Visit report: a small house that sells mechanical curiosities to private collectors. They have names on a waiting list and want **12 boxes a year**, each of which must stay repairable for decades.

**What they want.** A table-top singing bird box with a watch in its front and a tune to play. You push a slide. The lid opens, and a small feathered bird comes up and sings, turning and moving its beak, wings and tail. Then it lies down and the lid shuts. The look is Geneva, about 1840: an engraved silver-coloured case, gilt details and rows of half pearls.

**Use**
- No electricity. One hand key winds everything.
- A short fingertip push of at most 8 N starts the bird. It sings for about 15 s and stops by itself.
- At least four performances on one winding, the last as lively as the first.
- The watch shows hours, minutes and centre seconds, with at least 25 mm of dial visible.
- The tune has at least 25 notes. Switched off, it plays to its end and stops there.
- Guests will lift the shut lid with a finger and push the open lid further back. Neither may bend anything.

**Size**
- Shut, over all ornament: at most 140 x 75 x 65 mm.
- It lives on a cabinet shelf. Nothing that opens may stand higher than 105 mm.
- Under 1 kg, so that it can be lifted in one hand.

**Surroundings.** Heated rooms, dusted with a cloth, standing on a flat shelf.

**Service.** Any watchmaker with hand tools must be able to take it apart. The bird must come out alone, because its feathers will need care first.

**Our side.** This goes to our watch and automaton workshop. It doesn't work solid silver, and its smallest milling cutter is 1 mm.

## Design

**What the brief asks of the mechanism**

The hard demands are an even song from a fading spring, many motions in the right order without electricity, and three mechanisms within 140 x 75 x 65 mm. The load cases are the wound spring, the run-down spring while it shuts the lid, and a guest's finger on the lid.

**1. Two rooms in one case**

The watch and music stand upright in a front slice, with 7.7 mm between their plates. The bird movement lies flat behind, between brass plates 20 mm apart. The bird rises through the middle of the top.

A pinned cylinder for the tune would have to fit those 7.7 mm together with its comb. A flat disc of 28.8 mm fits easily and sits on its own spring barrel. It carries 30 pins for sixteen steel teeth.

**2. An even pull from a fading spring**

The mainspring is expected to give 360 N mm wound and 200 N mm run down. A toothed barrel would pass on that whole fall. I use a chain and a conical fusee instead:

- Wound: 360 x 4.9 / 11.45 = 154 N mm.
- Run down: 200 x 7.25 / 11.45 = 127 N mm.

The fall shrinks from 44 % to about 18 %. A fly and the pumps' 1.2 mm inlets smooth the rest.

A Maltese cross limits the fusee to four turns. Each turn drives the cam arbor 80/16 = 5 turns, and a performance takes four of those, so one winding gives 4 x 5 / 4 = 5 performances.

**3. A sixteen-second performance on 20 mm cams**

On a single cam turning once per song, the shortest notes would be about 0.13 mm long. I use four turns and four cams for pitch, with four more for the air valve. A 3° note is then 0.53 mm long at 10.1 mm radius, which the workshop can mill.

A stepped snail moves the stack 1 mm between turns and resets it by 3 mm at the end. The shift spring gives 3.8 to 5.5 N against an estimated 2.4 N of friction.

**4. One whistle, not a row of pipes**

Fixed pipes take more room and cannot slide between notes. One whistle of 4 mm bore with a moving piston can. The pitch cams rise 2.8 mm, and the lever makes this 2.8 x 24.1 / 5.9 = 11 mm of piston travel.

One maple board swings between two fixed boards and so makes two pumps. A sprung reservoir bridges the strokes, and a flap spills the surplus when it is full. The skins are 0.04 mm thick. Air runs in drilled ducts, so there are no hoses, and there are no cables.

**5. Motions that cannot fall out of order**

All slow motions take their order from one cam stack, geared 1:4 from the song. Springs raise the lid and bird, and cams put them away.

- **Lid:** its spring gives about 1.9 N mm at the hinge when shut. The 6.3 g shell needs 0.063 N x 15.9 = 1.0 N mm.
- **Bird:** its spring gives 1.8 x 2.4 = 4.3 N mm lying and 0.56 x 2.4 = 1.3 N mm upright. About 5 g at 10 mm needs 0.5 N mm.
- **Cam stack:** shutting the lid takes about 7 N x 5.1 mm/rad = 36 N mm. Laying the bird down takes 1.8 x 8.1 = 15 N mm. The run-down motor offers 127 / 5 x 4 = 102 N mm before friction.

The valve lever also lifts a rod inside the bird's post. It works beak, wings and tail, so they move with the notes. A rack through the hollow lift arbor turns the bird.

**6. Start with a touch, stop by itself**

A brake on the cam stack would have to hold over 100 N mm. The detent catches the bellows crank instead, where 154 / 5 / 36 = 0.86 N mm remains. After about 2° the stop cam's rim holds the detent out, so a short push is enough. The slide travels 3 mm, and its return spring peaks at about 4.8 N.

**7. A lid that forgives fingers**

A rigid link would bend when someone lifts the shut lid. A small spring sits between the cam's rocker and the lid lever. It presses the lid on its ledge and gives when the lid is lifted. With the lid lifted fully, the spring is still over 5 mm long, against about 4.5 mm solid.

Pushed back, the lid's heel bears on the oval frame, and a steel post hooked under the grille takes the pull.

**8. Silver colour, low weight**

Nickel silver gives the case its colour without solid silver. The wall is 1 mm thick, because 2 mm would add about 120 g. Frame, bezel, lid and grille are gilt brass.

**How the pieces are made**

At twelve a year, pieces must come from general machines.

- **Plates, levers and links:** flat, cut from sheet, with holes finished in jigs.
- **Posts, pipes and arbors:** mostly turned, with shoulders that set their height.
- **Wheels and pinions:** brass on steel, hobbed.
- **Cams:** brass, with their edges, steps and notches milled. The inner corners of the stop notches are rounded at 0.5 mm to suit the 1 mm cutter.
- **Case wall:** cut flat and rolled, with its seam at the back.
- **Lid:** the one large pressed piece, a plain dome that needs only a simple punch and die.
- **Bird's shells, head, wings and tail:** printed in resin, because 0.6 mm walls in such shapes would take long to beat in metal.
- **Bellows boards:** maple, which is light and takes glue.
- **Bought:** watch movement, mainsprings, chain, standard screws, standard pins, pearls, glass, feathers and key. Every thread is M1.6.

**Order of assembly**

1. Build barrel, fusee, cams and train on the bottom plate, and hook the chain.
2. Add the bellows and whistle, then close with the top plate.
3. Stack the control cams. Add levers, carrier and grille, and time the racks.
4. Screw comb, block and music plate together and ream their dowel holes. Take the comb off, wash the set, then build music and watch.
5. Screw both movements to the base.
6. Solder the case, then set its pearls. Lower it over the movements and fasten it from below.
7. Hang front panel and lid. Drop in the finished bird and fix it with one screw.

For service, the bird comes out first. The lid's pins are cemented and must be freed before the case lifts off.

**Check against the brief**

- **Size shut:** met. 122.4 x 67.8 x 58.3 mm over pearls and lid hinge.
- **Height open:** met. The lid reaches 89 mm and the raised front panel about 94 mm, of 105 mm allowed.
- **Mass under 1 kg:** to be tested. I estimate 700 to 800 g.
- **Push of 8 N:** to be tested. The return spring takes 4.8 N; the detent and friction add a little.
- **About 15 s of song:** missed as drawn. The crank makes 144 turns, which is 16 s at the intended 9 turns a second, but the notes fill only 252° of the 360°, or 11 s. The fly must slow the crank to about 6.7 turns a second, and air and tempo then be tested.
- **Four performances:** met, with five.
- **Last as lively as the first:** to be tested. The pull still falls by about 18 %. Levelling it needs fusee radii in the ratio 360 / 200 = 1.8, not 7.25 / 4.9 = 1.5.
- **Dial:** met. 29 mm is visible (25 asked), with centre seconds.
- **Tune:** met. It has 30 notes for the 25 required, and a detent stops it at the end.
- **Lid lifted by a finger:** met; the closing spring keeps over 0.5 mm before it goes solid.
- **Lid pushed back:** to be tested at the heel and post. The hinge sees up to 32.4 / 1.35 = 24 times the push, so pin and post must first be worked out.
- **No electricity, one key:** met. The key is double-ended.
- **Bird out alone:** to be tested. One screw frees it, but the song must be halted while the bird stands upright. The key can do that: a performance takes 4 / 5 = 0.8 turn of the fusee, so with the spring run down and the bird at rest, 0.4 turn of winding runs out in mid song.
- **Hand tools:** to be tested. Screws hold the main groups, but the lid's cemented pins must be freed first, and some joints are soldered or driven. The pins' cement must yield to gentle heat.
- **Repairable for decades:** not shown. Spares for the made-to-order watch must be agreed with its maker.
- **Heated rooms, dusting:** to be tested on the bellows' glue in dry air and on the pearls' cement.

**Weak spots still open**

- The bird's winding square is under the base, so the box must be tipped to wind it. The buyer must be asked whether that suits.
- Nothing stops a guest from pressing the lid down on the singing bird. A lid stop or a yielding bird mount must be added.
- The 0.04 mm skins are delicate, and their folding life is unproven until tested.
- Comb, block and music plate are a matched set, so no ready-drilled spare fits. A new piece must be screwed to the other two and its dowel holes drilled and reamed through theirs.

design.py (build123d, millimetres) builds the pieces and their assembly, and ends with product, the parts list, where each made piece names the folder of its shop programs. Its other words: bodies: what moves as one, the first standing still; joins: how the copies of a body hold; joints: a tree, each at 0 in the pose drawn; stops: copies that meet at the end of a range; loops: pins that close a linkage; couples: gears, screws, belts and cables; followers: pushed along until they touch; plucks: bent aside at the tip; springs: their two ends; order: each copy with the way it comes from, and how far; show: about six seconds of the product at work; teeth: the notes of a comb; beside: lies by the product; pushed: stays until it is moved on; slings: cloth or cord fast to two bodies; bends: pressed aside as the other moves; yearly: how many are made in a year; spec: the ratings, loads, sizes and flows of such a product; drives: what moves each axis; tolerances: datums, sizes and fits that matter, by piece. Part 1 of 5:

FILE: design.py
"""It stands in mid song."""

from functools import cache
from math import acos, asin, atan2, cos, degrees, dist, hypot, pi, radians, sin, sqrt, tan

from build123d import *


# Fits and fastenings
SLIP, CLOSE, TIGHT, END_PLAY, SEAM = 0.05, 0.03, 0.03, 0.05, 0.05
STACK_PLAY = 0.15  # end play where the widths of three or more pieces add up
TAP, CLEAR, THREAD_PITCH, SET_SCREW = 1.6, 1.7, 0.35, 2.5  # every screw is M1.6
SHOULDER, EYE, SCREW_HEAD, SUNK_HEAD, SCREW_SLOT = 2.5, 2.6, 3, 3.2, (0.4, 0.45)
SHOULDER_HEAD, SHOULDER_THREAD, THREAD_RELIEF, MILLED_SLOT = (4.5, 0.9), (3, 3.7), (1.15, 1.15), 1
PIVOT, PIVOT_HOLE, ARBOR, SEAT = 0.9, 1, 1.8, 2
LEVER, BOSS, NOSE = 0.8, 4.6, 0.4
PIPE, PIPE_BORE, PIPE_SEAT, PIPE_LONG, PIPE_SPIGOT, PIPE_BOSS = 4.8, 3, 4, 4.45, 1.2, 6.4
POST, POST_SPIGOT, SPRING_POST, SPRING_POCKET, SPRING_SEAT = 4, 3, 3.2, 2.1, 0.4
GROOVE, GROOVE_DEPTH, CHASE_DEPTH = 0.15, 0.3, 0.15

LENGTH, DEPTH, CORNER, BOW, WALL = 120, 64, 11, 500, 1
FRONT = DEPTH / 2
CORNER_Y = FRONT - CORNER
BOW_ANGLE = degrees(asin(CORNER_Y / (BOW - CORNER)))
CORNER_X = LENGTH / 2 - BOW + (BOW - CORNER) * cos(radians(BOW_ANGLE))
CORNER_ARC, BOW_ARC = CORNER * radians(90 - BOW_ANGLE), BOW * radians(BOW_ANGLE)
QUARTER = CORNER_X + CORNER_ARC + BOW_ARC
BEAD, BASE_TOP, BODY_TOP, DECK, DECK_THICK, OVERHANG, COVER_SPIGOT, COVER_ROUND = 1, 1.5, 52.5, 55.7, 1.2, 0.7, 0.8, 1.5
BASE_CHAMFER, COVER_CHAMFER, OPENING_TOP = 0.4, 0.5, 47.3
LUG_X, LUG_THICK, LUG_SCREWS = 54.6, 3, [(56.6, -7), (56.6, 7)]
KEY_HOLE, KEY_PIPE, WATCH_SQUARE, BASE_POCKETS = 5.5, 4.6, 2, [(-36.5, 31), (17, 60)]
PANEL_WIDTH, PANEL_BOTTOM, PANEL_TOP, PANEL_THICK, PANEL_FACE, PANEL_GAP = 91, 0.1, 46.9, 1.2, 32.6, 0.15
PANEL_BACK = PANEL_FACE - PANEL_THICK
PANEL_HINGE, PANEL_SWING, KNUCKLE, KNUCKLE_BORE, KNUCKLE_PITCH, KNUCKLES, HINGE_END, HINGE_TIP = (-33.13, 47.9), 166, 2.2, 1.2, 7.15, 11, 50, 3.3
SLIDE_AT, SLIDE_PLATE, SLIDE_THICK, SLIDE_TRAVEL, SLIDE_STUD, SLIDE_REACH = (-23.6, 50.5), (18, 3.2), 0.5, 3, 1.5, 16.6
KEEPER, SLIDE_ROD, SLIDE_ROD_AT, SLIDE_LUG, SLIDE_SPRING = (8, 4, 6), 2, (-27.5, 48.2), 2, 12
SLIDE_LUG_X = (SLIDE_AT[0] - KEEPER[0] / 2 - 1 - SLIDE_LUG, SLIDE_AT[0] + KEEPER[0] / 2 + SLIDE_SPRING)
TWIST_STARTS, TWIST_LEAD, TWIST_DEPTH, SPRING_PIN, TIP_SPIGOT = 4, 10, 0.15, 14, 2
KEYHOLE_AT = (4.5, 50.9)  # a plain opening
DIAL_AT, BEZEL, BEZEL_BORE, BEZEL_SPIGOT, BEZEL_HIGH, CRYSTAL, CRYSTAL_THICK = (0, 25.2), 35.8, 29, 32, 1.6, 29.8, 0.6
WELL, WELL_WALL, FRAME, FRAME_TOP, WELL_BOTTOM = (24.1, 16.9), 1, (27.8, 20.6), 56.2, 51.7
LEDGE, LEDGE_Y, LEDGE_THICK = (23.1, 16.5), 0.6, 1
PEARL, OVAL_PEARL, PEG_PEARL, PEG, SEAT_DEPTH = 2.2, 2.6, 2.4, 0.6, 0.25
RIM_PEARLS, RIM_INSET, OVAL_PEARLS, OVAL_LINE, BEZEL_PEARLS, BEZEL_LINE = 112, 2, 46, (26, 18.8), 40, 16.4
DECK_PEARLS = [(s * x, y) for s in (-1, 1) for x, y in ((41, -13.5), (41.8, 0), (41, 13.5))]
ARCH_X = 33.6
PANEL_PEARLS = [(s * ARCH_X + x, z) for s in (-1, 1) for x, z in [*((4.4 * k, 43.9) for k in range(-2, 3)), (-3.6, 15.1), (3.6, 15.1)]]
CORNER_PEARL_Z, END_PEARLS = (22, 31.5), [(0, 24.5), (0, 33.5), *((u, z) for u in (-19, 19) for z in (17, 25.5, 34))]

# Lid
LID, LID_THICK, LID_DOME, LID_LEVEL, LID_HINGE, LID_OPEN = (23.75, 16.5), 0.6, 1.3, 55.8, (15.9, 56.95), 84
LID_LUG, LID_FORK, LID_CRANK, LID_CRANK_ANGLE, LID_PIN, LID_EYE, LINK_THICK = 3.6, 1.7, 2.3, 230, 0.8, 1.8, 1.5
LID_HEEL, LID_OVER, LID_POST, LID_TOE = 1.35, 2, (-0.5, 0.8), (2.4, 1.6)
LID_ROD, LID_ROD_Y, LID_BUSH, LID_BUSH_Z, LID_NOTCH, LID_FORK_DEEP = 1, 14, 2, (50.6, 53), 2.3, 3.6
YOKE_Y, YOKE_HALF, YOKE_SOCKET = (12.65, 14.8), 0.95, (0.75, 1.95)


def polar(radius, angle, centre=(0, 0)):
    return (centre[0] + radius * cos(radians(angle)), centre[1] + radius * sin(radians(angle)))


def bearing(start, end):
    return degrees(atan2(end[1] - start[1], end[0] - start[0]))


def swung(point, pivot, angle):
    return polar(dist(pivot, point), bearing(pivot, point) + angle, pivot)


def spacing(wheel, pinion):
    return wheel[0] * (wheel[1] + pinion[1]) / 2


def meshed(pinion, pinion_at, wheel, wheel_at):
    """The pinion's angle when the wheel has a tooth on +X."""
    return bearing(wheel_at, pinion_at) * (1 + wheel[1] / pinion[1]) + 180 + 180 / pinion[1]


# Gears as (module, teeth, profile shift)
BACKLASH = 0.04
GREAT_WHEEL, CAM_PINION = (0.4, 80, -0.3), (0.4, 16, 0.3)
CAM_WHEEL, TRAIN_WHEEL, MUSIC_WHEEL, PINION = (0.3, 72, -0.4), (0.3, 50, -0.4), (0.3, 96, -0.4), (0.3, 10, 0.4)
CONTROL_WHEEL, TOP_PINION = (0.3, 64, -0.3), (0.3, 16, 0.3)
LIFT_PINION, TURN_PINION = (0.3, 16, 0.1), (0.3, 14, 0.2)
CANNON, MINUTE_WHEEL, MINUTE_PINION, HOUR_WHEEL = (0.3, 15, 0.3), (0.3, 45, -0.3), (0.3, 12, 0.3), (0.3, 48, -0.3)
WHEEL_THICK = 0.6

# Frame and train of the bird movement
PLATE, FLOOR, CEILING = 2, 6.5, 26.5
UNDER, ROOF = FLOOR - PLATE, CEILING + PLATE
PLATE_END, TOP_PLATE_START, PLATE_FRONT, PLATE_REAR = 54, -20, -20, 30.4
PILLARS = [(51, -17), (51.4, 27.4), (-17, 27.2), (-17, -8)]
FUSEE_AT, BARREL_AT = (36, -3), (40, 18.2)
CAMS_AT = polar(spacing(GREAT_WHEEL, CAM_PINION), 155, FUSEE_AT)
CONTROL_AT = polar(spacing(CONTROL_WHEEL, TOP_PINION), 30, CAMS_AT)
THIRD_AT = polar(spacing(CAM_WHEEL, PINION), 125, CAMS_AT)
CRANK_AT = polar(spacing(TRAIN_WHEEL, PINION), 165, THIRD_AT)
FLY_AT = polar(spacing(TRAIN_WHEEL, PINION), 160, CRANK_AT)
THIRD_Z, CRANK_WHEEL_Z, FLY_Z, FLY_VANE, VANE_THICK = 20.6, 22, 8.5, (7.4, 11), 0.3
JOURNAL, SQUARE, RATCHET, RATCHET_TEETH, RATCHET_DEPTH, RATCHET_THICK = 4, 2.5, 4, 16, 0.5, 1.2
BARREL_SQUARE_Z, WINDING_SQUARE_Z = ROOF - 0.1, UNDER - END_PLAY
CLICK_SCREWS, SETUP_ANGLE = [(3.8, 11), (0.4, 11)], 90
BARREL, BARREL_BORE, BARREL_Z, BARREL_CORE, BARREL_END = 22, 20, (7, 21.5), 6, 1
FUSEE_Z, FUSEE_RADII, FUSEE_LEAD, FUSEE_TURNS, FUSEE_GROOVE, FUSEE_SEAT = (14.5, 21.75), (4.8, 7.4), 1.5, 4, (0.8, 0.6), 5
FUSEE_SAW, RUN_OUT = 6, (0.35, (95, 140, 185))
# The chain crosses between barrel and fusee, away from the song cams. Half a turn stays on the barrel when wound, and 55 degrees on the fusee when run down.
CHAIN_Z, CHAIN, FUSEE_ANGLE, BARREL_HOOK = 20.55, (0.9, 0.7), 90, (250, 15)
GREAT_Z, GREAT_THICK, GREAT_WINDOW, GREAT_WINDOW_LINE, HOOK = 21.8, 2, 7.6, 9.6, 0.6
# The stop-work under the bottom plate allows the fusee four turns, which are five performances.
CROSS_SPAN, CROSS_RADIUS, CROSS_SLOT, FINGER_DISC, FINGER, FINGER_RELIEF, CROSS_Z = 7, 3.9, (1.6, 2.4), 7, (1, 4.4), (1.6, 3.4), UNDER - END_PLAY - LEVER
CROSS_AT, FINGER_SEAT_Z = polar(CROSS_SPAN, 0, FUSEE_AT), UNDER - STACK_PLAY

# Song cams at their lowest step (in mid song the stack stands SHIFT higher)
CAM_THICK, CAM_BORE, STACK_Z, SHIFT, STEADY_AT = 1, 6, 8.3, 2, (4.3, 0)
CAM_WHEEL_Z, CAM_WHEEL_BORE, SHIFT_POCKET, SHIFT_SEAT_Z = STACK_Z + 8 * CAM_THICK, 5.5, 4.2, STACK_Z + 5
CAM_ARBOR_ANGLE, TOP_PINION_ANGLE = meshed(CAM_PINION, CAMS_AT, GREAT_WHEEL, FUSEE_AT), meshed(TOP_PINION, CAMS_AT, CONTROL_WHEEL, CONTROL_AT)
TOP_SQUARE, CAM_TIP, TAPER_PIN = 1.8, 1.75, 0.6
CAM_LEAVES = (CAM_WHEEL_Z + CAM_THICK, GREAT_Z + 1.5)
PITCH_RADII, VALVE_RADII, PITCH_CONTACT, VALVE_CONTACT = (7.3, 10.1), (9.6, 10.1), 185, 215
SONG_LEVER, VALVE_FLANK, SONG_REST = 0.5, 5, 35
VALVE_LEVEL, PITCH_LEVEL = STACK_Z + 3.5 * CAM_THICK, STACK_Z + 7.5 * CAM_THICK
PITCH_POST_TOP = PITCH_LEVEL - SONG_LEVER / 2 - PIPE_LONG
# Four phrases, one to a turn. A note is (first degree, last degree, first pitch, last pitch); pitch 0 is lowest and 10 highest.
SONG = [
    [(215, 221, 5, 6), (235, 241, 5, 6), (255, 261, 5, 6), (275, 305, 4, 9)],
    [(50, 85, 2, 8), (100, 103, 8, 8), (115, 118, 8, 8), (130, 133, 8, 8), (150, 190, 10, 0), (208, 218, 2, 4), (262, 270, 7, 5), (286, 294, 7, 5), (310, 318, 7, 5)],
    [(42, 45, 3, 3), (57, 60, 3, 3), (72, 75, 3, 3), (87, 90, 3, 3), (108, 160, 0, 10), (180, 190, 9, 6), (208, 218, 8, 5), (236, 246, 7, 4), (268, 305, 1, 8)],
    [(48, 51, 7, 7), (63, 66, 7, 7), (78, 81, 7, 7), (100, 142, 10, 1)],
]
PITCH_PIVOT, VALVE_PIVOT = polar(13.7, 158, CAMS_AT), (0.5, 3)
PITCH_SPRING, VALVE_LEVER_SPRING, DETENT_SPRING, LEVER_SPRING = (4.8, 6.5), (-0.6, -2), (-5.8, 4), 7

# Bellows and whistle
# The moving boards swing on pins and stand parallel at mid stroke
BOARD, BOARD_Y, BOARD_TOP, BOARD_HINGE_Y, WASHER = 4, (-8, 28), 25, -5, 0.3
END_BOARD_X, PUMP_GAP, RESERVOIR_GAP = -22.5, 4.5, 3.5
PUMP_X = END_BOARD_X - BOARD - PUMP_GAP
VALVE_BOARD_X = PUMP_X - BOARD - PUMP_GAP
RESERVOIR_X = VALVE_BOARD_X - BOARD - RESERVOIR_GAP
SKIN_AT, SKIN, SKIN_THICK, SKIN_LAP, SKIN_GLUE, PUMP_FOLD, RESERVOIR_FOLD = (12, 16), (24, 17.4), 0.04, 1, 0.01, 2.8, 2  # zephyr skin
DUCT, INLET, OUTLET, TRANSFER, FEED = 1.5, (21, 16), (12, 16), (3, 21.5), (3, 10)
INLET_BORE, SPILL_BORE, SPILL, FLAP_VALVE = 1.2, 2, (20, 16), (8, 3, 0.1)  # the inlets throttle the pumps and, with the fly, set the tempo
CHEST_X, CHEST_FRONT, CHEST_TOP, CHEST_SCREWS, CHANNEL, RISER_X = (-43, END_BOARD_X + BOARD / 2), -19.5, 24.6, [(-35, -11), (-27.5, -11)], 3, -26
AIR_Y, WHISTLE, WHISTLE_BORE, WHISTLE_X, MOUTH_X, MOUTH, WINDWAY = -15.5, 5, 4, (-23.5, 2), -19.4, (1, 1.6, 1), 1.65
PISTON_FACE, PISTON_LONG, PISTON_GROOVE_X, PITCH_TIP = -9.3, 5, 9, 1.6
VALVE_BODY, VALVE_BODY_X, VALVE_SEAT_X, VALVE_END_X, PADDLE_X, PLUG = 4, -31.5, -27.5, -17.5, -17.2, 2
CRANK_Z, CRANK_THICK, CRANK_RADIUS, CRANK_TOOTH, CRANK_THROW, CRANK_JOURNAL, CATCH_ANGLE = 29, 3, 3.7, 1, 2.3, 1.4, 170
CRANK_PIN, PUMP_PIN = polar(CRANK_THROW, 80, CRANK_AT), (PUMP_X, 25)
LINK_Z = CRANK_Z + CRANK_THICK
WIRE, WIRE_POST, WIRE_Z, WIRE_LEG, WIRE_BEND, WIRE_BEND_RADIUS, WIRE_PRELOAD = 0.4, (-51.5, -12), SPILL[1], 4, 6, 5, 9
SPILL_POST = (WIRE_POST[0], SPILL[0])

# Control cams, whose tables count the degrees of one performance from rest
POSE = 150
HUB, HUB_FLANGE, HUB_TOP, STUD, STACK_SCREWS = 4.5, 11.6, 45.2, 3, [(4.1, 0), (-4.1, 0)]
STOP_Z, CONTROL_WHEEL_Z, TURN_CAM_Z, SNAIL_Z, LIFT_CAM_Z, LID_CAM_Z, FLAP_CAM_Z, STACK_TOP = 30.6, 31.8, 33, 36, 40, 41.5, 43.5, 45
STOP_RADIUS, STOP_NOTCH, STOP_LEAD, DETENT_BLADE, STOP_CONTACT, DETENT_AT, DETENT_Z = 8.5, (2.1, 1.5), 0.22, 1, 125, (-5, -2), 30.8
SLIDE_LEG, OVERTRAVEL, DETENT_ARM, DETENT_REST = 3, 1, 2, (12, 9.6)
DETENT_TOE = (SLIDE_AT[0] + SLIDE_TRAVEL - OVERTRAVEL + (SLIDE_LEG + DETENT_ARM) / 2, -SLIDE_REACH - LEVER / 2)
SNAIL_RADII, TOP_PINION_Z = (8.5, 10.5, 13.3), (28.7, 32.7)
TAPER_PIN_Z = TOP_PINION_Z[1] + (TAPER_PIN + TIGHT) / 2
SNAIL_STEPS = [(-2, 0, 3, 2.2), (90.5, 3, 2, 3.2), (180.5, 2, 1, 3.2), (270.5, 1, 0, 3.2)]  # degree, depth before, depth after, length of the ramp
TURN_PIVOT, TURN_LEVER_Z, TURN_RADIUS, TURN_CONTACT, TURN_PIN_X = (40, 5), 33.3, 7.9, 20, 44
STOWED = -6  # the bird lies down between -12 and 0, so play in the levers does not bring its tail on to the flap
HEADINGS = [(-50, STOWED), (50, STOWED), (92, 120), (96, 120), (128, 30), (131, 30), (143, 57), (157, 57), (180, 120), (184, 120), (218, 20), (222, 20), (258, 120), (266, 120)]
LIFT_RADIUS, LIFT_TIMES, LID_RADIUS, LID_TIMES, CAM_RELIEF = 11.5, (18, 46), 10.5, (2, 24), 0.2

# Carrier, grille and lid rocker
GRILLE, GRILLE_Z, GRILLE_THICK, GRILLE_PILLARS = (25.5, 18.3), 51, 0.6, [(-17, -1.5), (14, -8.5), (8.6, 13.2)]
POST_AT, BIRD_POST, POST_TOP, HEADING = (1.8, -12), 4, 63.9, 57
LIFT_AXIS, LIFT_TUBE, LIFT_BORE, LIFT_TUBE_X, TUBE_FLAT, TUBE_WINDOW = (-14.8, 48.4), 3, 2, (-6, 33.3), 1.3, 0.2
LIFT_GAPS, TURN_GAPS = (-1, 5), (-4, 4)
CARRIER_X, CARRIER_SLOT, CARRIER_Z, CARRIER_NOSE, CARRIER_HEEL, CARRIER_BORE, FOOT_SCREW = (-4.5, 8.3), 5.4, (1.3, GRILLE_Z - LIFT_AXIS[1]), 2.3, 6.1, 5, 6.5
POST_OFFSET = POST_AT[1] - LIFT_AXIS[0]
RACK_X, RACK_THICK, RACK_SCREWS, RACK_STUD, RACK_POST_Y = 28, 2, [(-15.4, 42.4), (-8.3, 42.4)], (-2.6, 45.7), -18.2
COCK, COCK_FOOT, COCK_TENON, COCK_SCREW_Y = 3, 2, (-15.5, -13), (-10.3, -4.3)
COCK_X = (POST_AT[0] + CARRIER_X[0] - END_PLAY - COCK, RACK_X + RACK_THICK + END_PLAY)
TURN_RACK, TURN_RACK_X, COLLAR = 1.9, (-4.5, TURN_PIN_X - 1), 1.5
SPRING_Z = DETENT_Z + LEVER / 2
STUD_REACH = SPRING_Z - ROOF
CONE_ARM_Z, CONE_ARM_THICK, CONE_OFFSET, CONE, CONE_SLOPE, ROD_FOOT_Z, ROD_FOOT = 33.2, 3, 1.9, 4.4, 30, 41.4, 1.4
OPENING = [(-0.7, -4.5), (4.3, -4.5), (4.3, 0.6), (11, 0.6), (19.8, -0.2), (19.8, 2.4), (12, 5), (3.5, 9.6), (-0.6, 11.2), (-2, 15.2), (-4, 16.4), (-6.5, 16.2), (-10.2, 14), (-10.2, 12), (-7.9, 10.5), (-7.6, 6), (-3.6, 1.6), (-0.7, 0.4)]
ROCK_Z, ROCK_PILLAR, ROCK_SHAFT, ROCK_FLAT = 49.2, 3.5, 2, 0.7
FLAP_AT, FLAP_SPAN, CROWN, CROWN_BORE, CROWN_NOTCH, CROWN_FLOOR, CROWN_ANGLE = (51, 1), 11, 17, 14, (3.5, 8.2), (4.5, 44.3), -90 - POSE
ROCKER_AXIS, ROCKER_PIN, LID_NOSE_Z, LID_SPRING_Y, LID_SEAT_Z, CUP_Z = (28.5, ROCK_Z), (14.2, 48.5), 43.2, 24.2, 47.8, (40.6, 44.6)
LID_LEVER, LID_LEVER_X, LID_PIPE, CLOSING_SPRING, ROCKER_OVER = 2, LINK_THICK / 2 + 0.1, (3.8, 3), 7.5, 2.5
ROCKER_X = (LID_LEVER_X - LEVER / 2 - STUD_REACH, 28.6)
ROCKER_STUD = swung((ROCKER_AXIS[0] + 9.5, ROCK_Z + (LID_LEVER + SPRING_POST) / 2), ROCKER_AXIS, bearing(ROCKER_AXIS, ROCKER_PIN))
CLOSING_SEAT = (ROCKER_STUD[0], ROCKER_STUD[1] - SPRING_SEAT - CLOSING_SPRING)
ROCKER_PILLARS = [(LID_LEVER_X + LEVER + END_PLAY + ROCK_PILLAR / 2, ROCKER_AXIS[0]), (ROCKER_X[1] - END_PLAY - ROCK_PILLAR / 2, ROCKER_AXIS[0])]
FLAP_PILLARS = [(FLAP_AT[0], FLAP_AT[1] + s * FLAP_SPAN / 2) for s in (-1, 1)]
LID_SPRING_AT = (ROCKER_X[0] + LEVER / 2, LID_SPRING_Y)
LID_NOSE = (CONTROL_AT[1] + LID_RADIUS + NOSE, LID_NOSE_Z)
LID_PIN_SHUT, LID_PIN_OPEN = (polar(LID_CRANK, LID_CRANK_ANGLE - a, LID_HINGE) for a in (0, LID_OPEN))
LID_STROKE, YOKE_Z = LID_PIN_OPEN[1] - LID_PIN_SHUT[1], (ROCKER_PIN[1], LID_PIN_OPEN[1] - SLIP)

# Bird: X runs from the post toward the tail. Rows are (height, breast, back, half width).
BIRD_BODY = [(64.8, -1.9, 2.2, 1.5), (65.8, -4, 6.2, 2.25), (66.8, -5.7, 8.5, 2.65), (68, -7.2, 6.9, 3), (69.5, -8.2, 4.3, 3.15), (71, -8.6, 1.6, 3.05), (72.6, -8.6, -1.2, 2.8)]
BIRD_HEAD = [BIRD_BODY[-1], (74, -8.8, -2.8, 2.55), (75.5, -9.1, -3.8, 2.45), (76.8, -9.1, -4.2, 2.3), (77.7, -8.6, -4.7, 1.85), (78.3, -7.8, -5.5, 1.1), (78.55, -7, -6.3, 0.35)]
PLUMAGE, BIRD_GAP, CHEEK, BIRD_LEVER, BIRD_PIN, WING_PIN, WING_BUSH, WING_SLOPE = 0.6, 1.5, 0.3, 1.2, 0.5, 0.4, 0.8, 114
FEATHER, FEATHER_THICK, WING_GAP = 1.3, 0.1, 0.2
# Each feather lies from its root to its tip.
HEAD_FEATHERS = [((-6.9, 76.3), (-7.6, 72.8)), ((-6.3, 77.6), (-6, 72.7)), ((-5.9, 77), (-4.4, 72.7)), ((-5.3, 75.8), (-2.6, 72.8))]
BREAST_FEATHERS = [((-7.6, 72.5), (-7.2, 68.8)), ((-6.7, 72.5), (-6.4, 68)), ((-7, 69.4), (-4.2, 66.3)), ((-5.6, 67.7), (-1.4, 65.6)), ((-3, 66.4), (3.6, 65.9))]
WING_FEATHERS = [((-5, 70.6), (0.6, 70.1)), ((-5.2, 69.9), (3, 69)), ((-4.9, 69.1), (5.6, 67.6)), ((-4.2, 68.5), (1.4, 67.6))]
SPINDLE, SPINDLE_SEAT, SPINDLE_BORE, SPINDLE_Z, ROD, ROD_TOP = 2, 1.98, 0.7, (47.65, 66.5), 0.6, 67.4
BEAK_PIVOT, TAIL_PIVOT, WING_PIVOT, WING_KNUCKLE, CROSS_PIN, CROSS_PIN_LONG = (-7.3, 75.3), (0, 69.4), (2.25, 70.9), (-5.2, -3), (-4.1, 69), 3.8

# Watch and music
# Places are (x, height); levels count from the middle of the box toward the front.
MUSIC_PLATE, MUSIC_BACK, MUSIC_FRONT, MUSIC_HALF, MUSIC_TOP = 1.5, 22, 29.7, 45, 44.2
MUSIC_FEET, MUSIC_PILLARS, FOOT = [(-38, 3.5), (38, 3.5)], [(-41.5, 41), (26.2, 41.5)], (8, 4, 4)
WATCH_SPAN, WATCH_HIGH, WATCH_THICK, WATCH_SCREWS = (-42, 12), 17, 3.5, [(-39.5, 25.2), (-17.5, 31.2)]
MINUTE_WHEEL_AT = polar(spacing(MINUTE_WHEEL, CANNON), 180, DIAL_AT)
DIAL, DIAL_THICK, DIAL_LEVEL, HAND_THICK, HAND_LEVELS, HAND_PIPES = 30, 0.6, MUSIC_FRONT + MUSIC_PLATE, 0.3, (32, 32.5, 33), (3, 2, 1.1)
SECONDS_ARBOR, SECONDS_PIPE = 0.5, 1.1
HAND_ANGLES, CANNON_LEAVES, MINUTE_LEAVES = (135, -61, -5), (END_PLAY, 0.7), (0.6, MUSIC_PLATE - END_PLAY)
DISC_AT, DISC, DISC_LEVELS, MUSIC_GEAR_LEVELS, MUSIC_DRUM = (29, 22), 28.8, (26.4, 27.2), (23.1, 23.9), (18, 23)
DISC_SPIGOT, DISC_BOSS, DISC_REST, MUSIC_CLICK_ANGLE, MUSIC_CLICK = 0.5, (6.6, 27.75), polar(12, 0, DISC_AT), 145, [(3.8, 17.5), (0.4, 17.5)]
CUP, CUP_SEAT, CUP_BORE, CUP_FLOOR = 7, 6.5, 5, (DISC_BOSS[1] + STACK_PLAY, 28.8)
MUSIC_SQUARES = (MUSIC_BACK + LEVER + END_PLAY, CUP_FLOOR[1] + 0.1)
MUSIC_TRAIN = [polar(spacing(MUSIC_WHEEL, PINION), 128, DISC_AT)]
for way in (150, 175, 180, 180):
    MUSIC_TRAIN.append(polar(spacing(TRAIN_WHEEL, PINION), way, MUSIC_TRAIN[-1]))
MUSIC_WHEEL_LEVELS, MUSIC_VANE, MUSIC_VANE_LEVEL = (22.3, 24.3, 25.1, 23.2), (4.3, 3.2), 26.2
SCALE = [0, 2, 4, 5, 7, 9, 11, 12, 14, 16, 17, 19, 21, 23, 24, 26]  # semitones above C6
TUNE = [0, 4, 7, 9, 11, 9, 7, 4, 3, 5, 10, 12, 14, 12, 10, 5, 1, 6, 8, 13, 15, 13, 11, 8, 2, 4, 9, 11, 14, 7]
NOTES = [1046.5 * 2 ** (n / 12) for n in SCALE]
COMB_THICK, COMB_BACK, COMB_PITCH, COMB_START, COMB_TILT, COMB_LEVEL = 0.3, 1.1, 0.65, 4, 6, 27.8
COMB_SLITS = [15.8, 15, 14, 13.55, 13.05, 12.2, 11.45, 11, 10.7, 9.85, 9.6, 9.2, 8.65, 8.1, 7.8, 7.55, 7]
ROOT_GIVE = [0, 0, 0.15, 0, 0.05, 0.05, 0.2, 0.05, 0.1, 0.2, 0.1, 0.15, 0.15, 0.2, 0.1, 0.3]  # each tooth bends as if it began this far inside the comb's back
TOOTH_LENGTHS = [sqrt(0.1615 * COMB_THICK * 5.12e6 / hz) for hz in NOTES]
DISC_PIN, DISC_PIN_LONG, DISC_PIN_DEEP = 0.4, 1.6, 0.8
DISC_PINS = [polar(COMB_START + COMB_PITCH * tooth, 40 + 10.5 * beat) for beat, tooth in enumerate(TUNE)]
COMB_BLOCK, COMB_SEAT, COMB_SCREW_X, COMB_PIN_X = (15, 5), (8.2, 18.6), (-2.1, 2.1), (-5.6, 5.6)
COMB_BLOCK_AT, COMB_SCREWS = (DISC_AT[0] + COMB_SEAT[0], DISC_AT[1] + COMB_SEAT[1]), [(COMB_SEAT[0] + x, COMB_SEAT[1]) for x in COMB_SCREW_X]
BOLT_AT, BOLT_LEVEL, BOLT_ANGLE, BOLT_SWING, BOLT_HANDLE, KNOB_STEM = (-17, 13.2), 27.2, -90, 45, 6, 1.5
KNOB_AT = polar(BOLT_HANDLE, BOLT_ANGLE, BOLT_AT)
MUSIC_DETENT_AT, MUSIC_DETENT_SPRING, MUSIC_DETENT_REST, MUSIC_DETENT_LEVEL = (10.5, 11.9), (2.4, 15.6), (-14, 33.2), MUSIC_BACK + DETENT_Z - ROOF
DRUM_CONTACT, DRUM_NOTCH, TUNE_END, FLY_FINGER = 150, (0.8, 1.6), 352, (3.3, 1.5)


# ---------------------------------------------------------------- Outlines and features that many pieces share


def about(origin, *points):
    return [(p[0] - origin[0], p[1] - origin[1]) for p in points]


def edge(points):
    """A line through two points, or an arc through three."""
    return Edge.make_line(*points) if len(points) == 2 else Edge.make_three_point_arc(*points)


def outline(runs):
    face = Face(Wire([edge(run) for run in runs]))
    return face if face.normal_at().Z > 0 else -face


def polygon(points):
    return outline(list(zip(points, [*points[1:], points[0]])))


def discs(diameter, *points, mode=Mode.ADD):
    with Locations(*points or [(0, 0)]):
        Circle(diameter / 2, mode=mode)


def holes(diameter, *points):
    discs(diameter, *points, mode=Mode.SUBTRACT)


def strip(xs, ys, mode=Mode.ADD):
    with Locations((sum(xs) / 2, sum(ys) / 2)):
        Rectangle(abs(xs[1] - xs[0]), abs(ys[1] - ys[0]), mode=mode)


def arm(width, *points, mode=Mode.ADD):
    """A strap with round ends through the points."""
    for a, b in zip(points, points[1:]):
        with Locations(((a[0] + b[0]) / 2, (a[1] + b[1]) / 2)):
            SlotCenterToCenter(dist(a, b), width, rotation=bearing(a, b), mode=mode)


def spring_tongue(seat, angle):
    """A shoulder for a coil spring, and the tongue that enters it."""
    with Locations(Location(seat, angle)):
        add(polygon([(-1.2, -1.2), (0, -1.2), (0, -0.5), (1, -0.4), (1, 0.4), (0, 0.5), (0, 1.2), (-1.2, 1.2)]))


def spun(*runs):
    revolve(Plane.XZ * outline(runs), Axis.Z)


def turned(start, *steps, edge_break=0.15):
    """A stepped round about Z from start; a step is (diameter, where it ends). Ends are chamfered, and a slight step becomes a lead-in."""
    points, z = [], start
    for diameter, end in steps:
        points += [(diameter / 2, z), (diameter / 2, end)]
        z = end
    for k in range(1, len(points) - 1, 2):
        rise = points[k + 1][0] - points[k][0]
        if abs(rise) < 0.13:
            low = k if rise > 0 else k + 1
            points[low] = (points[low][0], points[low][1] - rise)
    (r0, _), (r1, _) = points[0], points[-1]
    if edge_break:
        points = [(r0 - edge_break, start), (r0, start + edge_break), *points[1:-1], (r1, z - edge_break), (r1 - edge_break, z)]
    revolve(Plane.XZ * polygon([(0, start), *points, (0, z)]), Axis.Z)


def drilled(diameter, mouth, direction, depth):
    add(Solid.make_cylinder(diameter / 2, depth, Plane(mouth, z_dir=direction)), mode=Mode.SUBTRACT)


def bored(diameter, z0, z1, centre=(0, 0)):
    drilled(diameter, (*centre, z0), (0, 0, 1), z1 - z0)


def countersunk(points, z, direction):
    for point in points:
        add(Solid.make_cone(SUNK_HEAD / 2, 0, SUNK_HEAD / 2, Plane((*point, z), z_dir=(0, 0, direction))), mode=Mode.SUBTRACT)


def block(xs, ys, zs, mode=Mode.ADD):
    with Locations(tuple(sum(span) / 2 for span in (xs, ys, zs))):
        Box(*(abs(b - a) for a, b in (xs, ys, zs)), mode=mode)


def squared(z0, z1, side=SQUARE, angle=0):
    """Four flats for a key, a ratchet or a pinion."""
    extrude(Location((0, 0, z0), angle) * (Face.make_rect(9, 9) - Face.make_rect(side, side)), z1 - z0, mode=Mode.SUBTRACT)


def tip_radius(gear):
    return gear[0] * (gear[1] / 2 + 1 + gear[2])


def pitch_radius(gear):
    return gear[0] * gear[1] / 2


def gear_face(gear):
    """Involute teeth of 20 degrees, the first on +X."""
    module, count, shift = gear
    pressure, tip = radians(20), tip_radius(gear)
    base, root = pitch_radius(gear) * cos(pressure), tip - 2.25 * module

    def half(radius):
        roll = acos(min(base / radius, 1))
        thick = module * (pi / 2 + 2 * shift * tan(pressure)) - BACKLASH
        return degrees(thick / (module * count) + tan(pressure) - pressure - tan(roll) + roll)

    runs, step = [], 360 / count
    for k in range(count):
        rising, falling = ([polar(r, k * step + side * half(r)) for r in (root, (root + tip) / 2, tip)] for side in (-1, 1))
        runs += [rising, (rising[2], falling[2]), falling[::-1], (falling[0], polar(root, (k + 1) * step - half(root)))]
    return outline(runs)


def toothed(gear, z0, z1):
    extrude(Pos(0, 0, z0) * gear_face(gear), z1 - z0)


def rack_gaps(pinion, first, last):
    """The gaps of a rack that lies along X, below a pinion on the origin."""
    module = pinion[0]
    line, half = -pitch_radius(pinion) - module * pinion[2], (pi * module / 2 + BACKLASH) / 2
    flank = [(half + h * tan(radians(20)), line + h) for h in (-1.25 * module, 1.4 * module)]
    return [polygon([(k * pi * module + side * x, y) for side in (1, -1) for x, y in flank[::side]]) for k in range(first, last + 1)]


def crossings(hub, rim, count=4, spoke=1):
    """The windows between a wheel's spokes."""
    for k in range(count):
        a, b = 360 * k / count, 360 * (k + 1) / count
        inner, outer = ([polar(r, t) for t in (a + degrees(asin(spoke / 2 / r)), (a + b) / 2, b - degrees(asin(spoke / 2 / r)))] for r in (hub, rim))
        add(outline([outer, (outer[2], inner[2]), inner[::-1], (inner[0], outer[0])]), mode=Mode.SUBTRACT)


def cam_face(table):
    """A cam through rows of (angle, radius) that go once round, either way."""
    turn = 360 if table[1][0] > table[0][0] else -360
    runs = []
    for (a, r), (b, s) in zip(table, [*table[1:], (table[0][0] + turn, table[0][1])]):
        runs.append((polar(r, a), polar((r + s) / 2, (a + b) / 2), polar(s, b)))
    return outline(runs)


def case_face(grow):
    """The plan of the case, grown or shrunk all round: straight front and back, round corners, bowed ends."""
    corner = [polar(CORNER + grow, a, (CORNER_X, CORNER_Y)) for a in (BOW_ANGLE, 45, 90)]
    lower = [(x, -y) for x, y in corner[::-1]]
    half = [lower, (lower[2], (LENGTH / 2 + grow, 0), corner[0]), corner, (corner[2], (-CORNER_X, FRONT + grow))]
    return outline([[(s * x, s * y) for x, y in run] for s in (1, -1) for run in half])


def wall_plane(run):
    """The plane that touches the wall, this far round from the middle of the front."""
    turns = round(run / (2 * QUARTER))
    rest = run - 2 * QUARTER * turns
    u, side = abs(rest), 1 if rest >= 0 else -1
    if u <= CORNER_X:
        angle, (x, y) = -90, (u, -FRONT)
    elif u <= CORNER_X + CORNER_ARC:
        angle = degrees((u - CORNER_X) / CORNER) - 90
        x, y = polar(CORNER, angle, (CORNER_X, -CORNER_Y))
    else:
        angle = degrees((u - QUARTER) / BOW)
        x, y = polar(BOW, angle, (LENGTH / 2 - BOW, 0))
    flip, (nx, ny) = (-1) ** turns, polar(1, angle)
    return Plane((flip * side * x, flip * y, 0), x_dir=(-flip * ny, flip * side * nx, 0), z_dir=(flip * side * nx, flip * ny, 0))


def rim_pearls():
    line = case_face(-RIM_INSET).outer_wire()
    start = line.param_at_point((0, RIM_INSET - FRONT, 0))
    return [tuple(line @ ((start + k / RIM_PEARLS) % 1))[:2] for k in range(RIM_PEARLS)]


def oval_pearls():
    line = Edge.make_ellipse(*OVAL_LINE)
    return [tuple(line @ (k / OVAL_PEARLS))[:2] for k in range(OVAL_PEARLS)]


def bezel_pearls():
    return [polar(BEZEL_LINE, 360 * k / BEZEL_PEARLS) for k in range(BEZEL_PEARLS)]


CORNER_RUNS = [s * (QUARTER + t * (BOW_ARC + CORNER_ARC / 2)) for s in (-1, 1) for t in (-1, 1)]
WALL_PEARLS = [(u, z) for u in CORNER_RUNS for z in CORNER_PEARL_Z] + [(s * QUARTER + u, z) for s in (-1, 1) for u, z in END_PEARLS]


# ---------------------------------------------------------------- Engraving: strokes of two or three points


def moved(strokes, x, y, sx=1, sy=1):
    return [[(x + sx * u, y + sy * v) for u, v in stroke] for stroke in strokes]


def paired(strokes):
    return strokes + moved(strokes, 0, 0, -1)


def rosette(petals, radius):
    step = 360 / petals
    leaves = [[polar(0.62 * radius, 90 + step * (k - 0.38)), polar(radius, 90 + step * k), polar(0.62 * radius, 90 + step * (k + 0.38))] for k in range(petals)]
    return leaves + [[polar(0.45, a) for a in (-60, 90, 240)]]


def bead(centre, radius=0.35):
    return [polar(radius, a, centre) for a in (-65, 90, 245)]


def beaded(stroke, count):
    return [bead(tuple(edge(stroke) @ (k / (count - 1)))) for k in range(count)]


def zigzag(start, count, step, low, high):
    """Leaves that lean to and fro, with a dot in each angle."""
    strokes = []
    for k in range(count):
        a, b = (start + step * k + 0.2, (low, high)[k % 2]), (start + step * (k + 1) - 0.2, (high, low)[k % 2])
        middle = polar(dist(a, b) / 2, bearing(a, b), a)
        strokes += [[polar(bulge, bearing(a, b) + turn, p) for p, bulge in ((a, 0.13), (middle, 0.5), (b, 0.13))] for turn in (90, -90)]
        strokes.append(bead((b[0] + 0.2, (3 * a[1] + b[1]) / 4), 0.22))
    return strokes[:-1]


def tied_reeds(start, count, step, z):
    """A reeded band with crossed ties."""
    tie = [[(0.2, 0.5), (0.8, 0), (0.2, -0.5)], [(1.7, 0.5), (1.1, 0), (1.7, -0.5)], [(2, 0), (step - 0.1, 0)]]
    return [stroke for k in range(count) for stroke in moved(tie, start + step * k, z)]


SCROLL = [[(-0.9, 3), (1.9, 0.4), (-0.4, -3)], [(-1.6, 2.2), (1, 0.5), (0.5, -1.7)], [(-1.9, 1.1), (-0.1, 0.4), (0.2, -0.7)], [(-0.8, -2.9), (-1.6, -1.7), (-0.2, -1.5)]]
PALMETTE = [[(0, 0.8), (0, 6.2)], [(0, -0.6), (0, -2.8)], [(-1.6, 0.1), (1.6, 0.1)]] + paired([
    [(0.35, 0.9), (1.05, 3.6), (0.35, 6)], [(0.8, 0.8), (2.3, 3.2), (2.5, 5.8)], [(1.3, 0.7), (3.7, 2.6), (4.3, 5.2)], [(2.9, 4.2), (3.3, 5), (4, 5.5)],
    [(0.6, -0.5), (1.3, -1.3), (1.4, -2.3)],
    *beaded([(3.8, 1.5), (4.6, -0.4), (2.2, -1.6)], 6), *beaded([(1.1, 6.7), (2.4, 8.6), (4.7, 7.2)], 6)])
LEAF = [[(0.15, -1.3), (0.9, 0), (0.15, 1.3)], [(-0.15, -1.3), (-0.9, 0), (-0.15, 1.3)], [(0.6, -2.4), (1.7, 0), (0.6, 2.4)]]
BANDS = (1.7, 3.5, 6.5, 47.1, 49.3, 51.8)


def panel_ornament():
    arch = [[(-6.4, 34.2), (0, 38.1), (6.4, 34.2)], [(-5.8, 34.1), (0, 37.5), (5.8, 34.1)], [(-10.5, 37.4), (0, 42.4), (10.5, 37.4)]]
    arch += moved(PALMETTE, 0, 27.2) + moved(rosette(6, 1.8), 0, 40.2)
    side = [[(6.4, 7), (6.4, 33.9)], [(5.8, 7), (5.8, 33.8)], [(10.9, 7), (10.9, 45.3)], [(0.15, 16.2), (5.4, 7)], [(0.15, 13.4), (3.8, 7)], [(0.15, 10), (1.8, 7)]]
    side += beaded([(0.6, 14), (4.3, 7.5)], 8)
    side += moved(SCROLL, 3, 20.7, -1) + moved(rosette(3, 1.6), 7.1, 38.2)
    for z in (13.6, 22.7, 31.7):
        side += moved(rosette(6, 1.9), 8.6, z)
    for z in (9.4, 18.15, 27.2):
        side += moved(LEAF, 8.4, z, 1, 0.9)
    half = moved(arch + paired(side), ARCH_X, 0) + [[(x, 7), (x, 45.3)] for x in (18.9, 19.4, 22.2)]
    half += [[(19.8, z + 1.1), (20.8, z), (21.8, z + 1.1)] for z in range(8, 45, 2)]
    half += moved(SCROLL, 15.2, 41.2, 1.3, -1) + moved(SCROLL, 15.6, 10.4, 1.3, 1)
    half += zigzag(0, 16, 2.8, 3.9, 6.1) + tied_reeds(0, 8, 5.6, 2.6)
    return paired(half) + [bead(p, PEG_PEARL / 2 + 0.15) for p in PANEL_PEARLS] + [[(-45, z), (45, z)] for z in (*BANDS[:3], 45.6)]


def wall_ornament():
    """Strokes as (run round the wall, height)."""
    corner = moved(PALMETTE, 0, 37.4, 1.3) + moved(PALMETTE, 0, 10, 1.3) + paired(moved(SCROLL, 4.4, 26.8, -1.2, 1.4))
    strokes = [s for u in (*CORNER_RUNS, -QUARTER, QUARTER) for s in moved(corner, u, 0)]
    strokes += zigzag(-14.4, 6, 2.8, 49.7, 51.4) + zigzag(6, 14, 2.8, 49.7, 51.4) + zigzag(-45.2, 4, 2.8, 49.7, 51.4)
    strokes += paired(beaded([(48, 50.55), (64, 50.55)], 7) + beaded([(48, 5), (64, 5)], 7) + tied_reeds(46.4, 3, 5.6, 2.6))
    return strokes + paired([[(u, 7), (u, 46.6)] for u in (46.6, QUARTER - 21.5, QUARTER - 16, QUARTER + 16, QUARTER + 21.5)])


def deck_ornament():
    half = [[(x - 1.2, -24), (x, 0), (x - 1.2, 24)] for x in (47, 48.5, 55)] + [[(24, -y), (x, 0), (24, y)] for x, y in ((37.5, 15), (36.3, 13.8))]
    half += moved(rosette(6, 2.4), 32, 0) + moved(SCROLL, 33, 20, 1.6) + moved(SCROLL, 33, -20, 1.6, -1)
    return paired(half) + [[(-52, y), (52, y)] for y in (-27, -25, 25, 27)]


def groove_face(stroke):
    line = edge(stroke)
    spots = (0, 1) if len(stroke) == 2 else (0, 0.5, 1)
    left, right = ([line @ t + (line % t).cross(Vector(0, 0, side * GROOVE / 2)) for t in spots] for side in (1, -1))
    return outline([left, (left[-1], right[-1]), right[::-1], (right[0], left[0])])


def engraved(strokes, z, depth):
    add([Solid.extrude(Pos(0, 0, z) * groove_face(s), (0, 0, -depth)) for s in strokes], mode=Mode.SUBTRACT)


# ---------------------------------------------------------------- Case


def base_screws():
    feet = [(x + FOOT[2], -(MUSIC_BACK + MUSIC_FRONT) / 2) for x, _ in MUSIC_FEET]
    return [*PILLARS, *feet, *((s * x, y) for s in (1, -1) for x, y in LUG_SCREWS)]


def make_base():
    with BuildPart() as base:
        extrude(case_face(0), BEAD)
        chamfer(base.edges().group_by(Axis.Z)[0], BASE_CHAMFER)
        extrude(case_face(-WALL - 2 * SEAM), BASE_TOP)
        with BuildSketch(Plane.XY.offset(BEAD)):
            for x, wide in BASE_POCKETS:
                with Locations((x, 2)):
                    RectangleRounded(wide, 44, 5)
        extrude(amount=BASE_TOP, mode=Mode.SUBTRACT)
        block((-PANEL_WIDTH / 2 - PANEL_GAP, PANEL_WIDTH / 2 + PANEL_GAP), (-DEPTH, -PANEL_BACK), (0, BASE_TOP), Mode.SUBTRACT)
        with BuildSketch():
            discs(CLEAR, *base_screws())
            discs(KEY_HOLE, FUSEE_AT)
            discs(1.2, *((s * (PANEL_WIDTH / 2 - 0.3), -PANEL_BACK - 0.3) for s in (-1, 1)))  # corner reliefs
        extrude(amount=BASE_TOP, mode=Mode.SUBTRACT)
        countersunk(base_screws(), 0, 1)
    return base.part


def wall_windows():
    """The slide's slot and the keyhole."""
    with BuildSketch() as windows:
        with Locations((SLIDE_AT[0] + SLIDE_TRAVEL / 2, SLIDE_AT[1])):
            SlotOverall(SLIDE_TRAVEL + SLIDE_STUD + 0.04, SLIDE_STUD + 0.2)
        discs(1.5, KEYHOLE_AT)
        strip((KEYHOLE_AT[0] - 1.7, KEYHOLE_AT[0]), (KEYHOLE_AT[1] - 0.9, KEYHOLE_AT[1] + 0.4))
    return windows.sketch


def make_body():
    with BuildPart() as body:
        extrude(Pos(0, 0, BEAD) * (case_face(0) - case_face(-WALL)), BODY_TOP - BEAD)
        for z in BANDS:
            extrude(Pos(0, 0, z - GROOVE / 2) * (case_face(1) - case_face(-GROOVE_DEPTH)), GROOVE, mode=Mode.SUBTRACT)
        with BuildSketch(Plane.XZ):
            strip((-PANEL_WIDTH / 2 - PANEL_GAP, PANEL_WIDTH / 2 + PANEL_GAP), (0, OPENING_TOP))
            add(wall_windows())
        extrude(amount=DEPTH, mode=Mode.SUBTRACT)
        cuts = [Solid.make_cylinder((PEG + SEAM) / 2, 3, Plane(wall_plane(u).location * Pos(0, z, -2))) for u, z in WALL_PEARLS]
        for stroke in wall_ornament():
            middle = (min(u for u, _ in stroke) + max(u for u, _ in stroke)) / 2
            plane = wall_plane(middle).offset(-GROOVE_DEPTH)
            cuts.append(Solid.extrude(plane * groove_face(about((middle, 0), *stroke)), plane.z_dir))
        add(cuts, mode=Mode.SUBTRACT)
    return body.part


def make_cover():
    with BuildPart() as cover:
        extrude(Pos(0, 0, BODY_TOP) * case_face(OVERHANG), DECK - BODY_TOP)
        fillet(cover.edges().group_by(Axis.Z)[-1], COVER_ROUND)
        chamfer(cover.edges().group_by(Axis.Z)[0], COVER_CHAMFER)
        extrude(Pos(0, 0, BODY_TOP) * case_face(-WALL - 2 * SEAM), -COVER_SPIGOT)
        extrude(Pos(0, 0, DECK - DECK_THICK) * case_face(-WALL - 1.3), -5, mode=Mode.SUBTRACT)
        with BuildSketch(Plane.XY.offset(DECK)):
            Ellipse(*(r + WELL_WALL + SEAM for r in WELL))
            discs(PEG + SEAM, *DECK_PEARLS)
        extrude(amount=-DECK_THICK, mode=Mode.SUBTRACT)
        with BuildSketch(Plane.XY.offset(DECK)):
            discs(PEARL + SEAM, *rim_pearls())
        extrude(amount=-SEAT_DEPTH, mode=Mode.SUBTRACT)
        engraved(deck_ornament(), DECK, CHASE_DEPTH)
    return cover.part


def make_oval_frame():
    """The shut lid lies on a ledge in the well, which runs out toward the hinge."""
    with BuildPart() as frame:
        with BuildSketch(Plane.XY.offset(DECK)):
            Ellipse(*FRAME)
        extrude(amount=FRAME_TOP - DECK)
        with BuildSketch(Plane.XY.offset(DECK)):
            Ellipse(*(r + WELL_WALL for r in WELL))
        extrude(amount=WELL_BOTTOM - DECK)
        with BuildSketch(Plane.XY.offset(FRAME_TOP)):
            Ellipse(*WELL)
        extrude(amount=LID_LEVEL - FRAME_TOP, mode=Mode.SUBTRACT)
        with BuildSketch(Plane.XY.offset(WELL_BOTTOM)):
            Ellipse(*WELL)
        extrude(amount=LID_LEVEL - LEDGE_THICK - WELL_BOTTOM, mode=Mode.SUBTRACT)
        with BuildSketch(Plane.XY.offset(LID_LEVEL)):
            Ellipse(*WELL)
            with Locations((0, LEDGE_Y)):
                Ellipse(*LEDGE, mode=Mode.INTERSECT)
        extrude(amount=-LEDGE_THICK, mode=Mode.SUBTRACT)
        with BuildSketch(Plane.XY.offset(FRAME_TOP)):
            discs(OVAL_PEARL + SEAM, *oval_pearls())
        extrude(amount=-SEAT_DEPTH / 2, mode=Mode.SUBTRACT)
    return frame.part


def make_case_lug():
    with BuildPart() as lug:
        with BuildSketch():
            add(case_face(-WALL - 0.02))
            strip((LUG_X, LENGTH), (-10, 10), Mode.INTERSECT)
            holes(TAP, *LUG_SCREWS)
        extrude(amount=LUG_THICK)
    return lug.part

def make_front_panel():
    with BuildPart() as panel:
        with BuildSketch():
            strip((-PANEL_WIDTH / 2, PANEL_WIDTH / 2), (PANEL_BOTTOM, PANEL_TOP))
            holes(BEZEL_SPIGOT + 2 * SEAM, DIAL_AT)
            holes(PEG + SEAM, *PANEL_PEARLS)
        extrude(amount=PANEL_THICK)
        engraved(panel_ornament(), PANEL_THICK, GROOVE_DEPTH)
    return panel.part


def make_bezel():
    with BuildPart() as bezel:
        turned(-0.6, (BEZEL_SPIGOT, 0), (BEZEL, BEZEL_HIGH), edge_break=0.3)
        bored(BEZEL_BORE, -1, BEZEL_HIGH)
        bored(CRYSTAL + 0.1, BEZEL_HIGH - CRYSTAL_THICK, BEZEL_HIGH)
        with BuildSketch(Plane.XY.offset(BEZEL_HIGH)):
            discs(PEARL + SEAM, *bezel_pearls())
        extrude(amount=-SEAT_DEPTH, mode=Mode.SUBTRACT)
    return bezel.part


def tube(diameter, bore, length):
    with BuildPart() as piece:
        with BuildSketch():
            discs(diameter)
            if bore:
                holes(bore)
        extrude(amount=length)
    return piece.part


def make_crystal():
    return tube(CRYSTAL, 0, CRYSTAL_THICK)


def twisted_knuckle(length):
    """A tube with a left-handed rope twist."""
    root, flank = KNUCKLE / 2 - TWIST_DEPTH, GROOVE / 2 + 2 * TWIST_DEPTH * tan(radians(30))
    blade = Plane.XZ * polygon([(root, -GROOVE / 2), (root + 2 * TWIST_DEPTH, -flank), (root + 2 * TWIST_DEPTH, flank), (root, GROOVE / 2)])
    groove = Solid.sweep(blade, Wire(Edge.make_helix(TWIST_LEAD, length + 2, root, lefthand=True)), is_frenet=True)
    with BuildPart() as knuckle:
        add(tube(KNUCKLE, KNUCKLE_BORE, length))
        for k in range(TWIST_STARTS):
            add(Location((0, 0, -1), (0, 0, 360 * k / TWIST_STARTS)) * groove, mode=Mode.SUBTRACT)
    return knuckle.part


def make_knuckle():
    return twisted_knuckle(KNUCKLE_PITCH - 0.1)


def make_end_knuckle():
    return twisted_knuckle(HINGE_END - KNUCKLES * KNUCKLE_PITCH / 2 - 0.05)


def make_hinge_pin():
    return tube(KNUCKLE_BORE - 0.1, 0, 2 * (HINGE_END - TIP_SPIGOT - SPRING_PIN - END_PLAY))


def make_hinge_tip():
    with BuildPart() as tip:
        side = [(KNUCKLE / 2, 0), (0.9, 0.55 * HINGE_TIP), (0.3, HINGE_TIP)]
        spun(((0, 0), side[0]), side, (side[2], (0, HINGE_TIP)), ((0, HINGE_TIP), (0, 0)))
        turned(-TIP_SPIGOT, (KNUCKLE_BORE - SEAM, 0.5))
    return tip.part


def make_slide_plate():
    with BuildPart() as plate:
        with BuildSketch():
            with Locations((0, 0.3)):
                Rectangle(*SLIDE_PLATE)
            holes(SLIDE_STUD + SEAM)
        extrude(amount=SLIDE_THICK)
    return plate.part


def make_slide_knob():
    """The knob's stud reaches through the wall and over the music movement."""
    face = FRONT + END_PLAY + SLIDE_THICK
    with BuildPart() as knob:
        turned(SLIDE_REACH, (SLIDE_STUD, face), (2.6, face + 1.5), edge_break=0)
        fillet(knob.edges().sort_by(Axis.Z)[-1], 1)
        nick = polygon([(0, face + 1), *(polar(1, a, (0, face + 1)) for a in (60, 120))])
        extrude(Plane.YZ * nick, 2, both=True, mode=Mode.SUBTRACT)
    return knob.part


def make_slide_keeper():
    """It sits on the knob's stud and runs on the slide rod, which lies along Z"""
    long, deep, high = KEEPER
    stud = SLIDE_AT[1] - SLIDE_ROD_AT[1]
    with BuildPart() as keeper:
        with BuildSketch():
            strip((-deep / 2, deep / 2), (-deep / 2, high - deep / 2))
            holes(SLIDE_ROD + SLIP)
        extrude(amount=long / 2, both=True)
        drilled(SLIDE_STUD + SEAM, (-deep / 2, stud, 0), (1, 0, 0), deep)
    return keeper.part


def make_slide_lug():
    wall, low, high = WALL - FRONT + 0.02 - SLIDE_ROD_AT[0], OPENING_TOP + 0.1 - SLIDE_ROD_AT[1], 3.2
    with BuildPart() as lug:
        with BuildSketch():
            discs(5)
            add(polygon([(wall, low), (0, -2), (0, 2.4), (wall, high)]))
            holes(SLIDE_ROD + SEAM)
        extrude(amount=SLIDE_LUG)
    return lug.part


def make_slide_rod():
    return tube(SLIDE_ROD, 0, SLIDE_LUG_X[1] + SLIDE_LUG - SLIDE_LUG_X[0])


def make_slide_leg():
    """It hangs from the knob's stud and pushes the detent's toe"""
    with BuildPart() as leg:
        with BuildSketch():
            arm(SLIDE_LEG, (0, 0), (0, DETENT_Z - 0.5 - SLIDE_AT[1]))
            holes(SLIDE_STUD + SEAM)
        extrude(amount=LEVER)
    return leg.part


def half_pearl(diameter, peg=0):
    with BuildPart() as pearl:
        Sphere(diameter / 2, arc_size1=0, align=(Align.CENTER, Align.CENTER, Align.MIN))
        if peg:
            turned(-peg, (PEG, 0), edge_break=0)
    return pearl.part


# ---------------------------------------------------------------- Lid, grille and flap


def lid_dome(rim, depth, spread=1.0):
    """All that lies under the lid's oval dome, whose edge is at height rim."""
    a, b = LID
    arc = [(b * t, rim + LID_DOME * (1 - t * t)) for t in (spread, spread / 2, 0)]
    foot = [(0, rim - depth), (b * spread, rim - depth)]
    round_dome = Solid.revolve(Plane.XZ * outline([foot, (foot[1], arc[0]), arc, (arc[2], foot[0])]), 360, Axis.Z)
    return round_dome.transform_geometry(Matrix([[a / b, 0, 0, 0], [0, 1, 0, 0], [0, 0, 1, 0]]))


def make_lid():
    with BuildPart() as lid:
        with BuildSketch(Plane.XY.offset(-1)):
            Ellipse(*LID)
            strip((-LID_LUG / 2 - SEAM, LID_LUG / 2 + SEAM), (LID_HINGE[0] - LID_NOTCH - SEAM, LID[1]), Mode.SUBTRACT)
        extrude(amount=5)
        add(lid_dome(LID_THICK, 3, 1.15), mode=Mode.INTERSECT)
        add(lid_dome(0, 3, 1.15), mode=Mode.SUBTRACT)
    return lid.part


def make_lid_lug():
    """Drawn with the lid shut, about the hinge. Its fork takes the lid post and the upper yoke; its heel stops the open lid on the oval frame."""
    pin = polar(LID_CRANK, LID_CRANK_ANGLE)
    seat = [(y, LID_LEVEL - LID_HINGE[1] + LID_DOME * (1 - ((y + LID_HINGE[0]) / LID[1]) ** 2) - 0.01) for y in (-LID_NOTCH, -4.8)]
    sole = FRAME_TOP - LID_HINGE[1]
    heel = [swung(p, (0, 0), LID_OPEN + LID_OVER) for p in ((0, sole), (LID_HEEL, sole), (LID_HEEL, 0), (0, LID_EYE / 2 - 0.05))]
    with BuildPart() as lug:
        with BuildSketch():
            add(polygon(heel))
            add(polygon([(0, 0), (-LID_NOTCH, 0), *seat, (-4.7, -1.6), (-3.9, -2.4), (pin[0], pin[1] - LID_EYE / 2 + 0.05)]))
            arm(LID_EYE, (0, 0), pin)
            holes(LID_PIN + SLIP, (0, 0), pin)
        extrude(amount=LID_LUG / 2, both=True)
        block((-LID_FORK_DEEP, 2), (-4, 2), (-LID_FORK / 2, LID_FORK / 2), Mode.SUBTRACT)
    return lug.part


def make_lid_post():
    """Its toe hooks under the grille and the oval frame, and takes the pull when the open lid is pushed back."""
    (near, far), (toe, high), foot = LID_POST, LID_TOE, GRILLE_Z - 0.02 - LID_HINGE[1]
    with BuildPart() as post:
        with BuildSketch():
            discs(LID_EYE)
            add(polygon([(-0.25, 0), (-0.25, -2.6), (near, -3.4), (near, foot - high), (toe, foot - high), (toe, foot), (far, foot), (far, 0)]))
            holes(LID_PIN + SEAM)
        extrude(amount=LINK_THICK)
    return post.part


def make_lid_yoke():
    """Each end of the lid rod sits in the socket of one: the lower takes the lid lever's pin, the upper the lid's."""
    (near, far), (floor, mouth) = YOKE_Y, YOKE_SOCKET
    with BuildPart() as yoke:
        with BuildSketch():
            with Locations(((near + far) / 2, (YOKE_HALF - mouth) / 2)):
                RectangleRounded(far - near, YOKE_HALF + mouth, 0.3)
            strip((near + 0.5, LID_HINGE[0]), (-LID_PIN / 2 - 0.07, LID_PIN / 2 + 0.07), Mode.SUBTRACT)
        extrude(amount=LINK_THICK / 2, both=True)
        drilled(LID_ROD + SEAM, (LID_ROD_Y, -mouth, 0), (0, 1, 0), mouth - floor)
    return yoke.part


def make_lid_rod():
    return tube(LID_ROD, 0, YOKE_Z[1] - YOKE_Z[0] - 2 * YOKE_SOCKET[0])


def make_lid_bush():
    return tube(LID_BUSH, LID_ROD + SLIP, LID_BUSH_Z[1] - LID_BUSH_Z[0])


def make_lid_lever():
    """It is loose on the rocker shaft. The rocker's stud lifts its upper jaw to open the lid, and shuts the lid through a spring on its lower jaw"""
    pin, seat = about(ROCKER_AXIS, ROCKER_PIN, CLOSING_SEAT)
    back, jaw = seat[0] + 4.2, seat[1] - 1.1
    with BuildPart() as lever:
        with BuildSketch():
            discs(4.4)
            arm(LID_LEVER, (0, 0), pin)
            arm(1.8, (back, -0.5), (back, jaw), (seat[0], jaw))
            spring_tongue(seat, 90)
            holes(LID_PIPE[1])
            holes(LID_PIN + SEAM, pin)
        extrude(amount=LEVER)
    return lever.part


def make_lid_pipe():
    start, end = ROCKER_X[0] + LEVER + END_PLAY, LID_LEVER_X + LEVER
    with BuildPart() as pipe:
        turned(start, (LID_PIPE[0], LID_LEVER_X), (LID_PIPE[1] - SEAM, end), edge_break=0.1)
        bored(ROCK_SHAFT + SLIP, start, end)
    return pipe.part
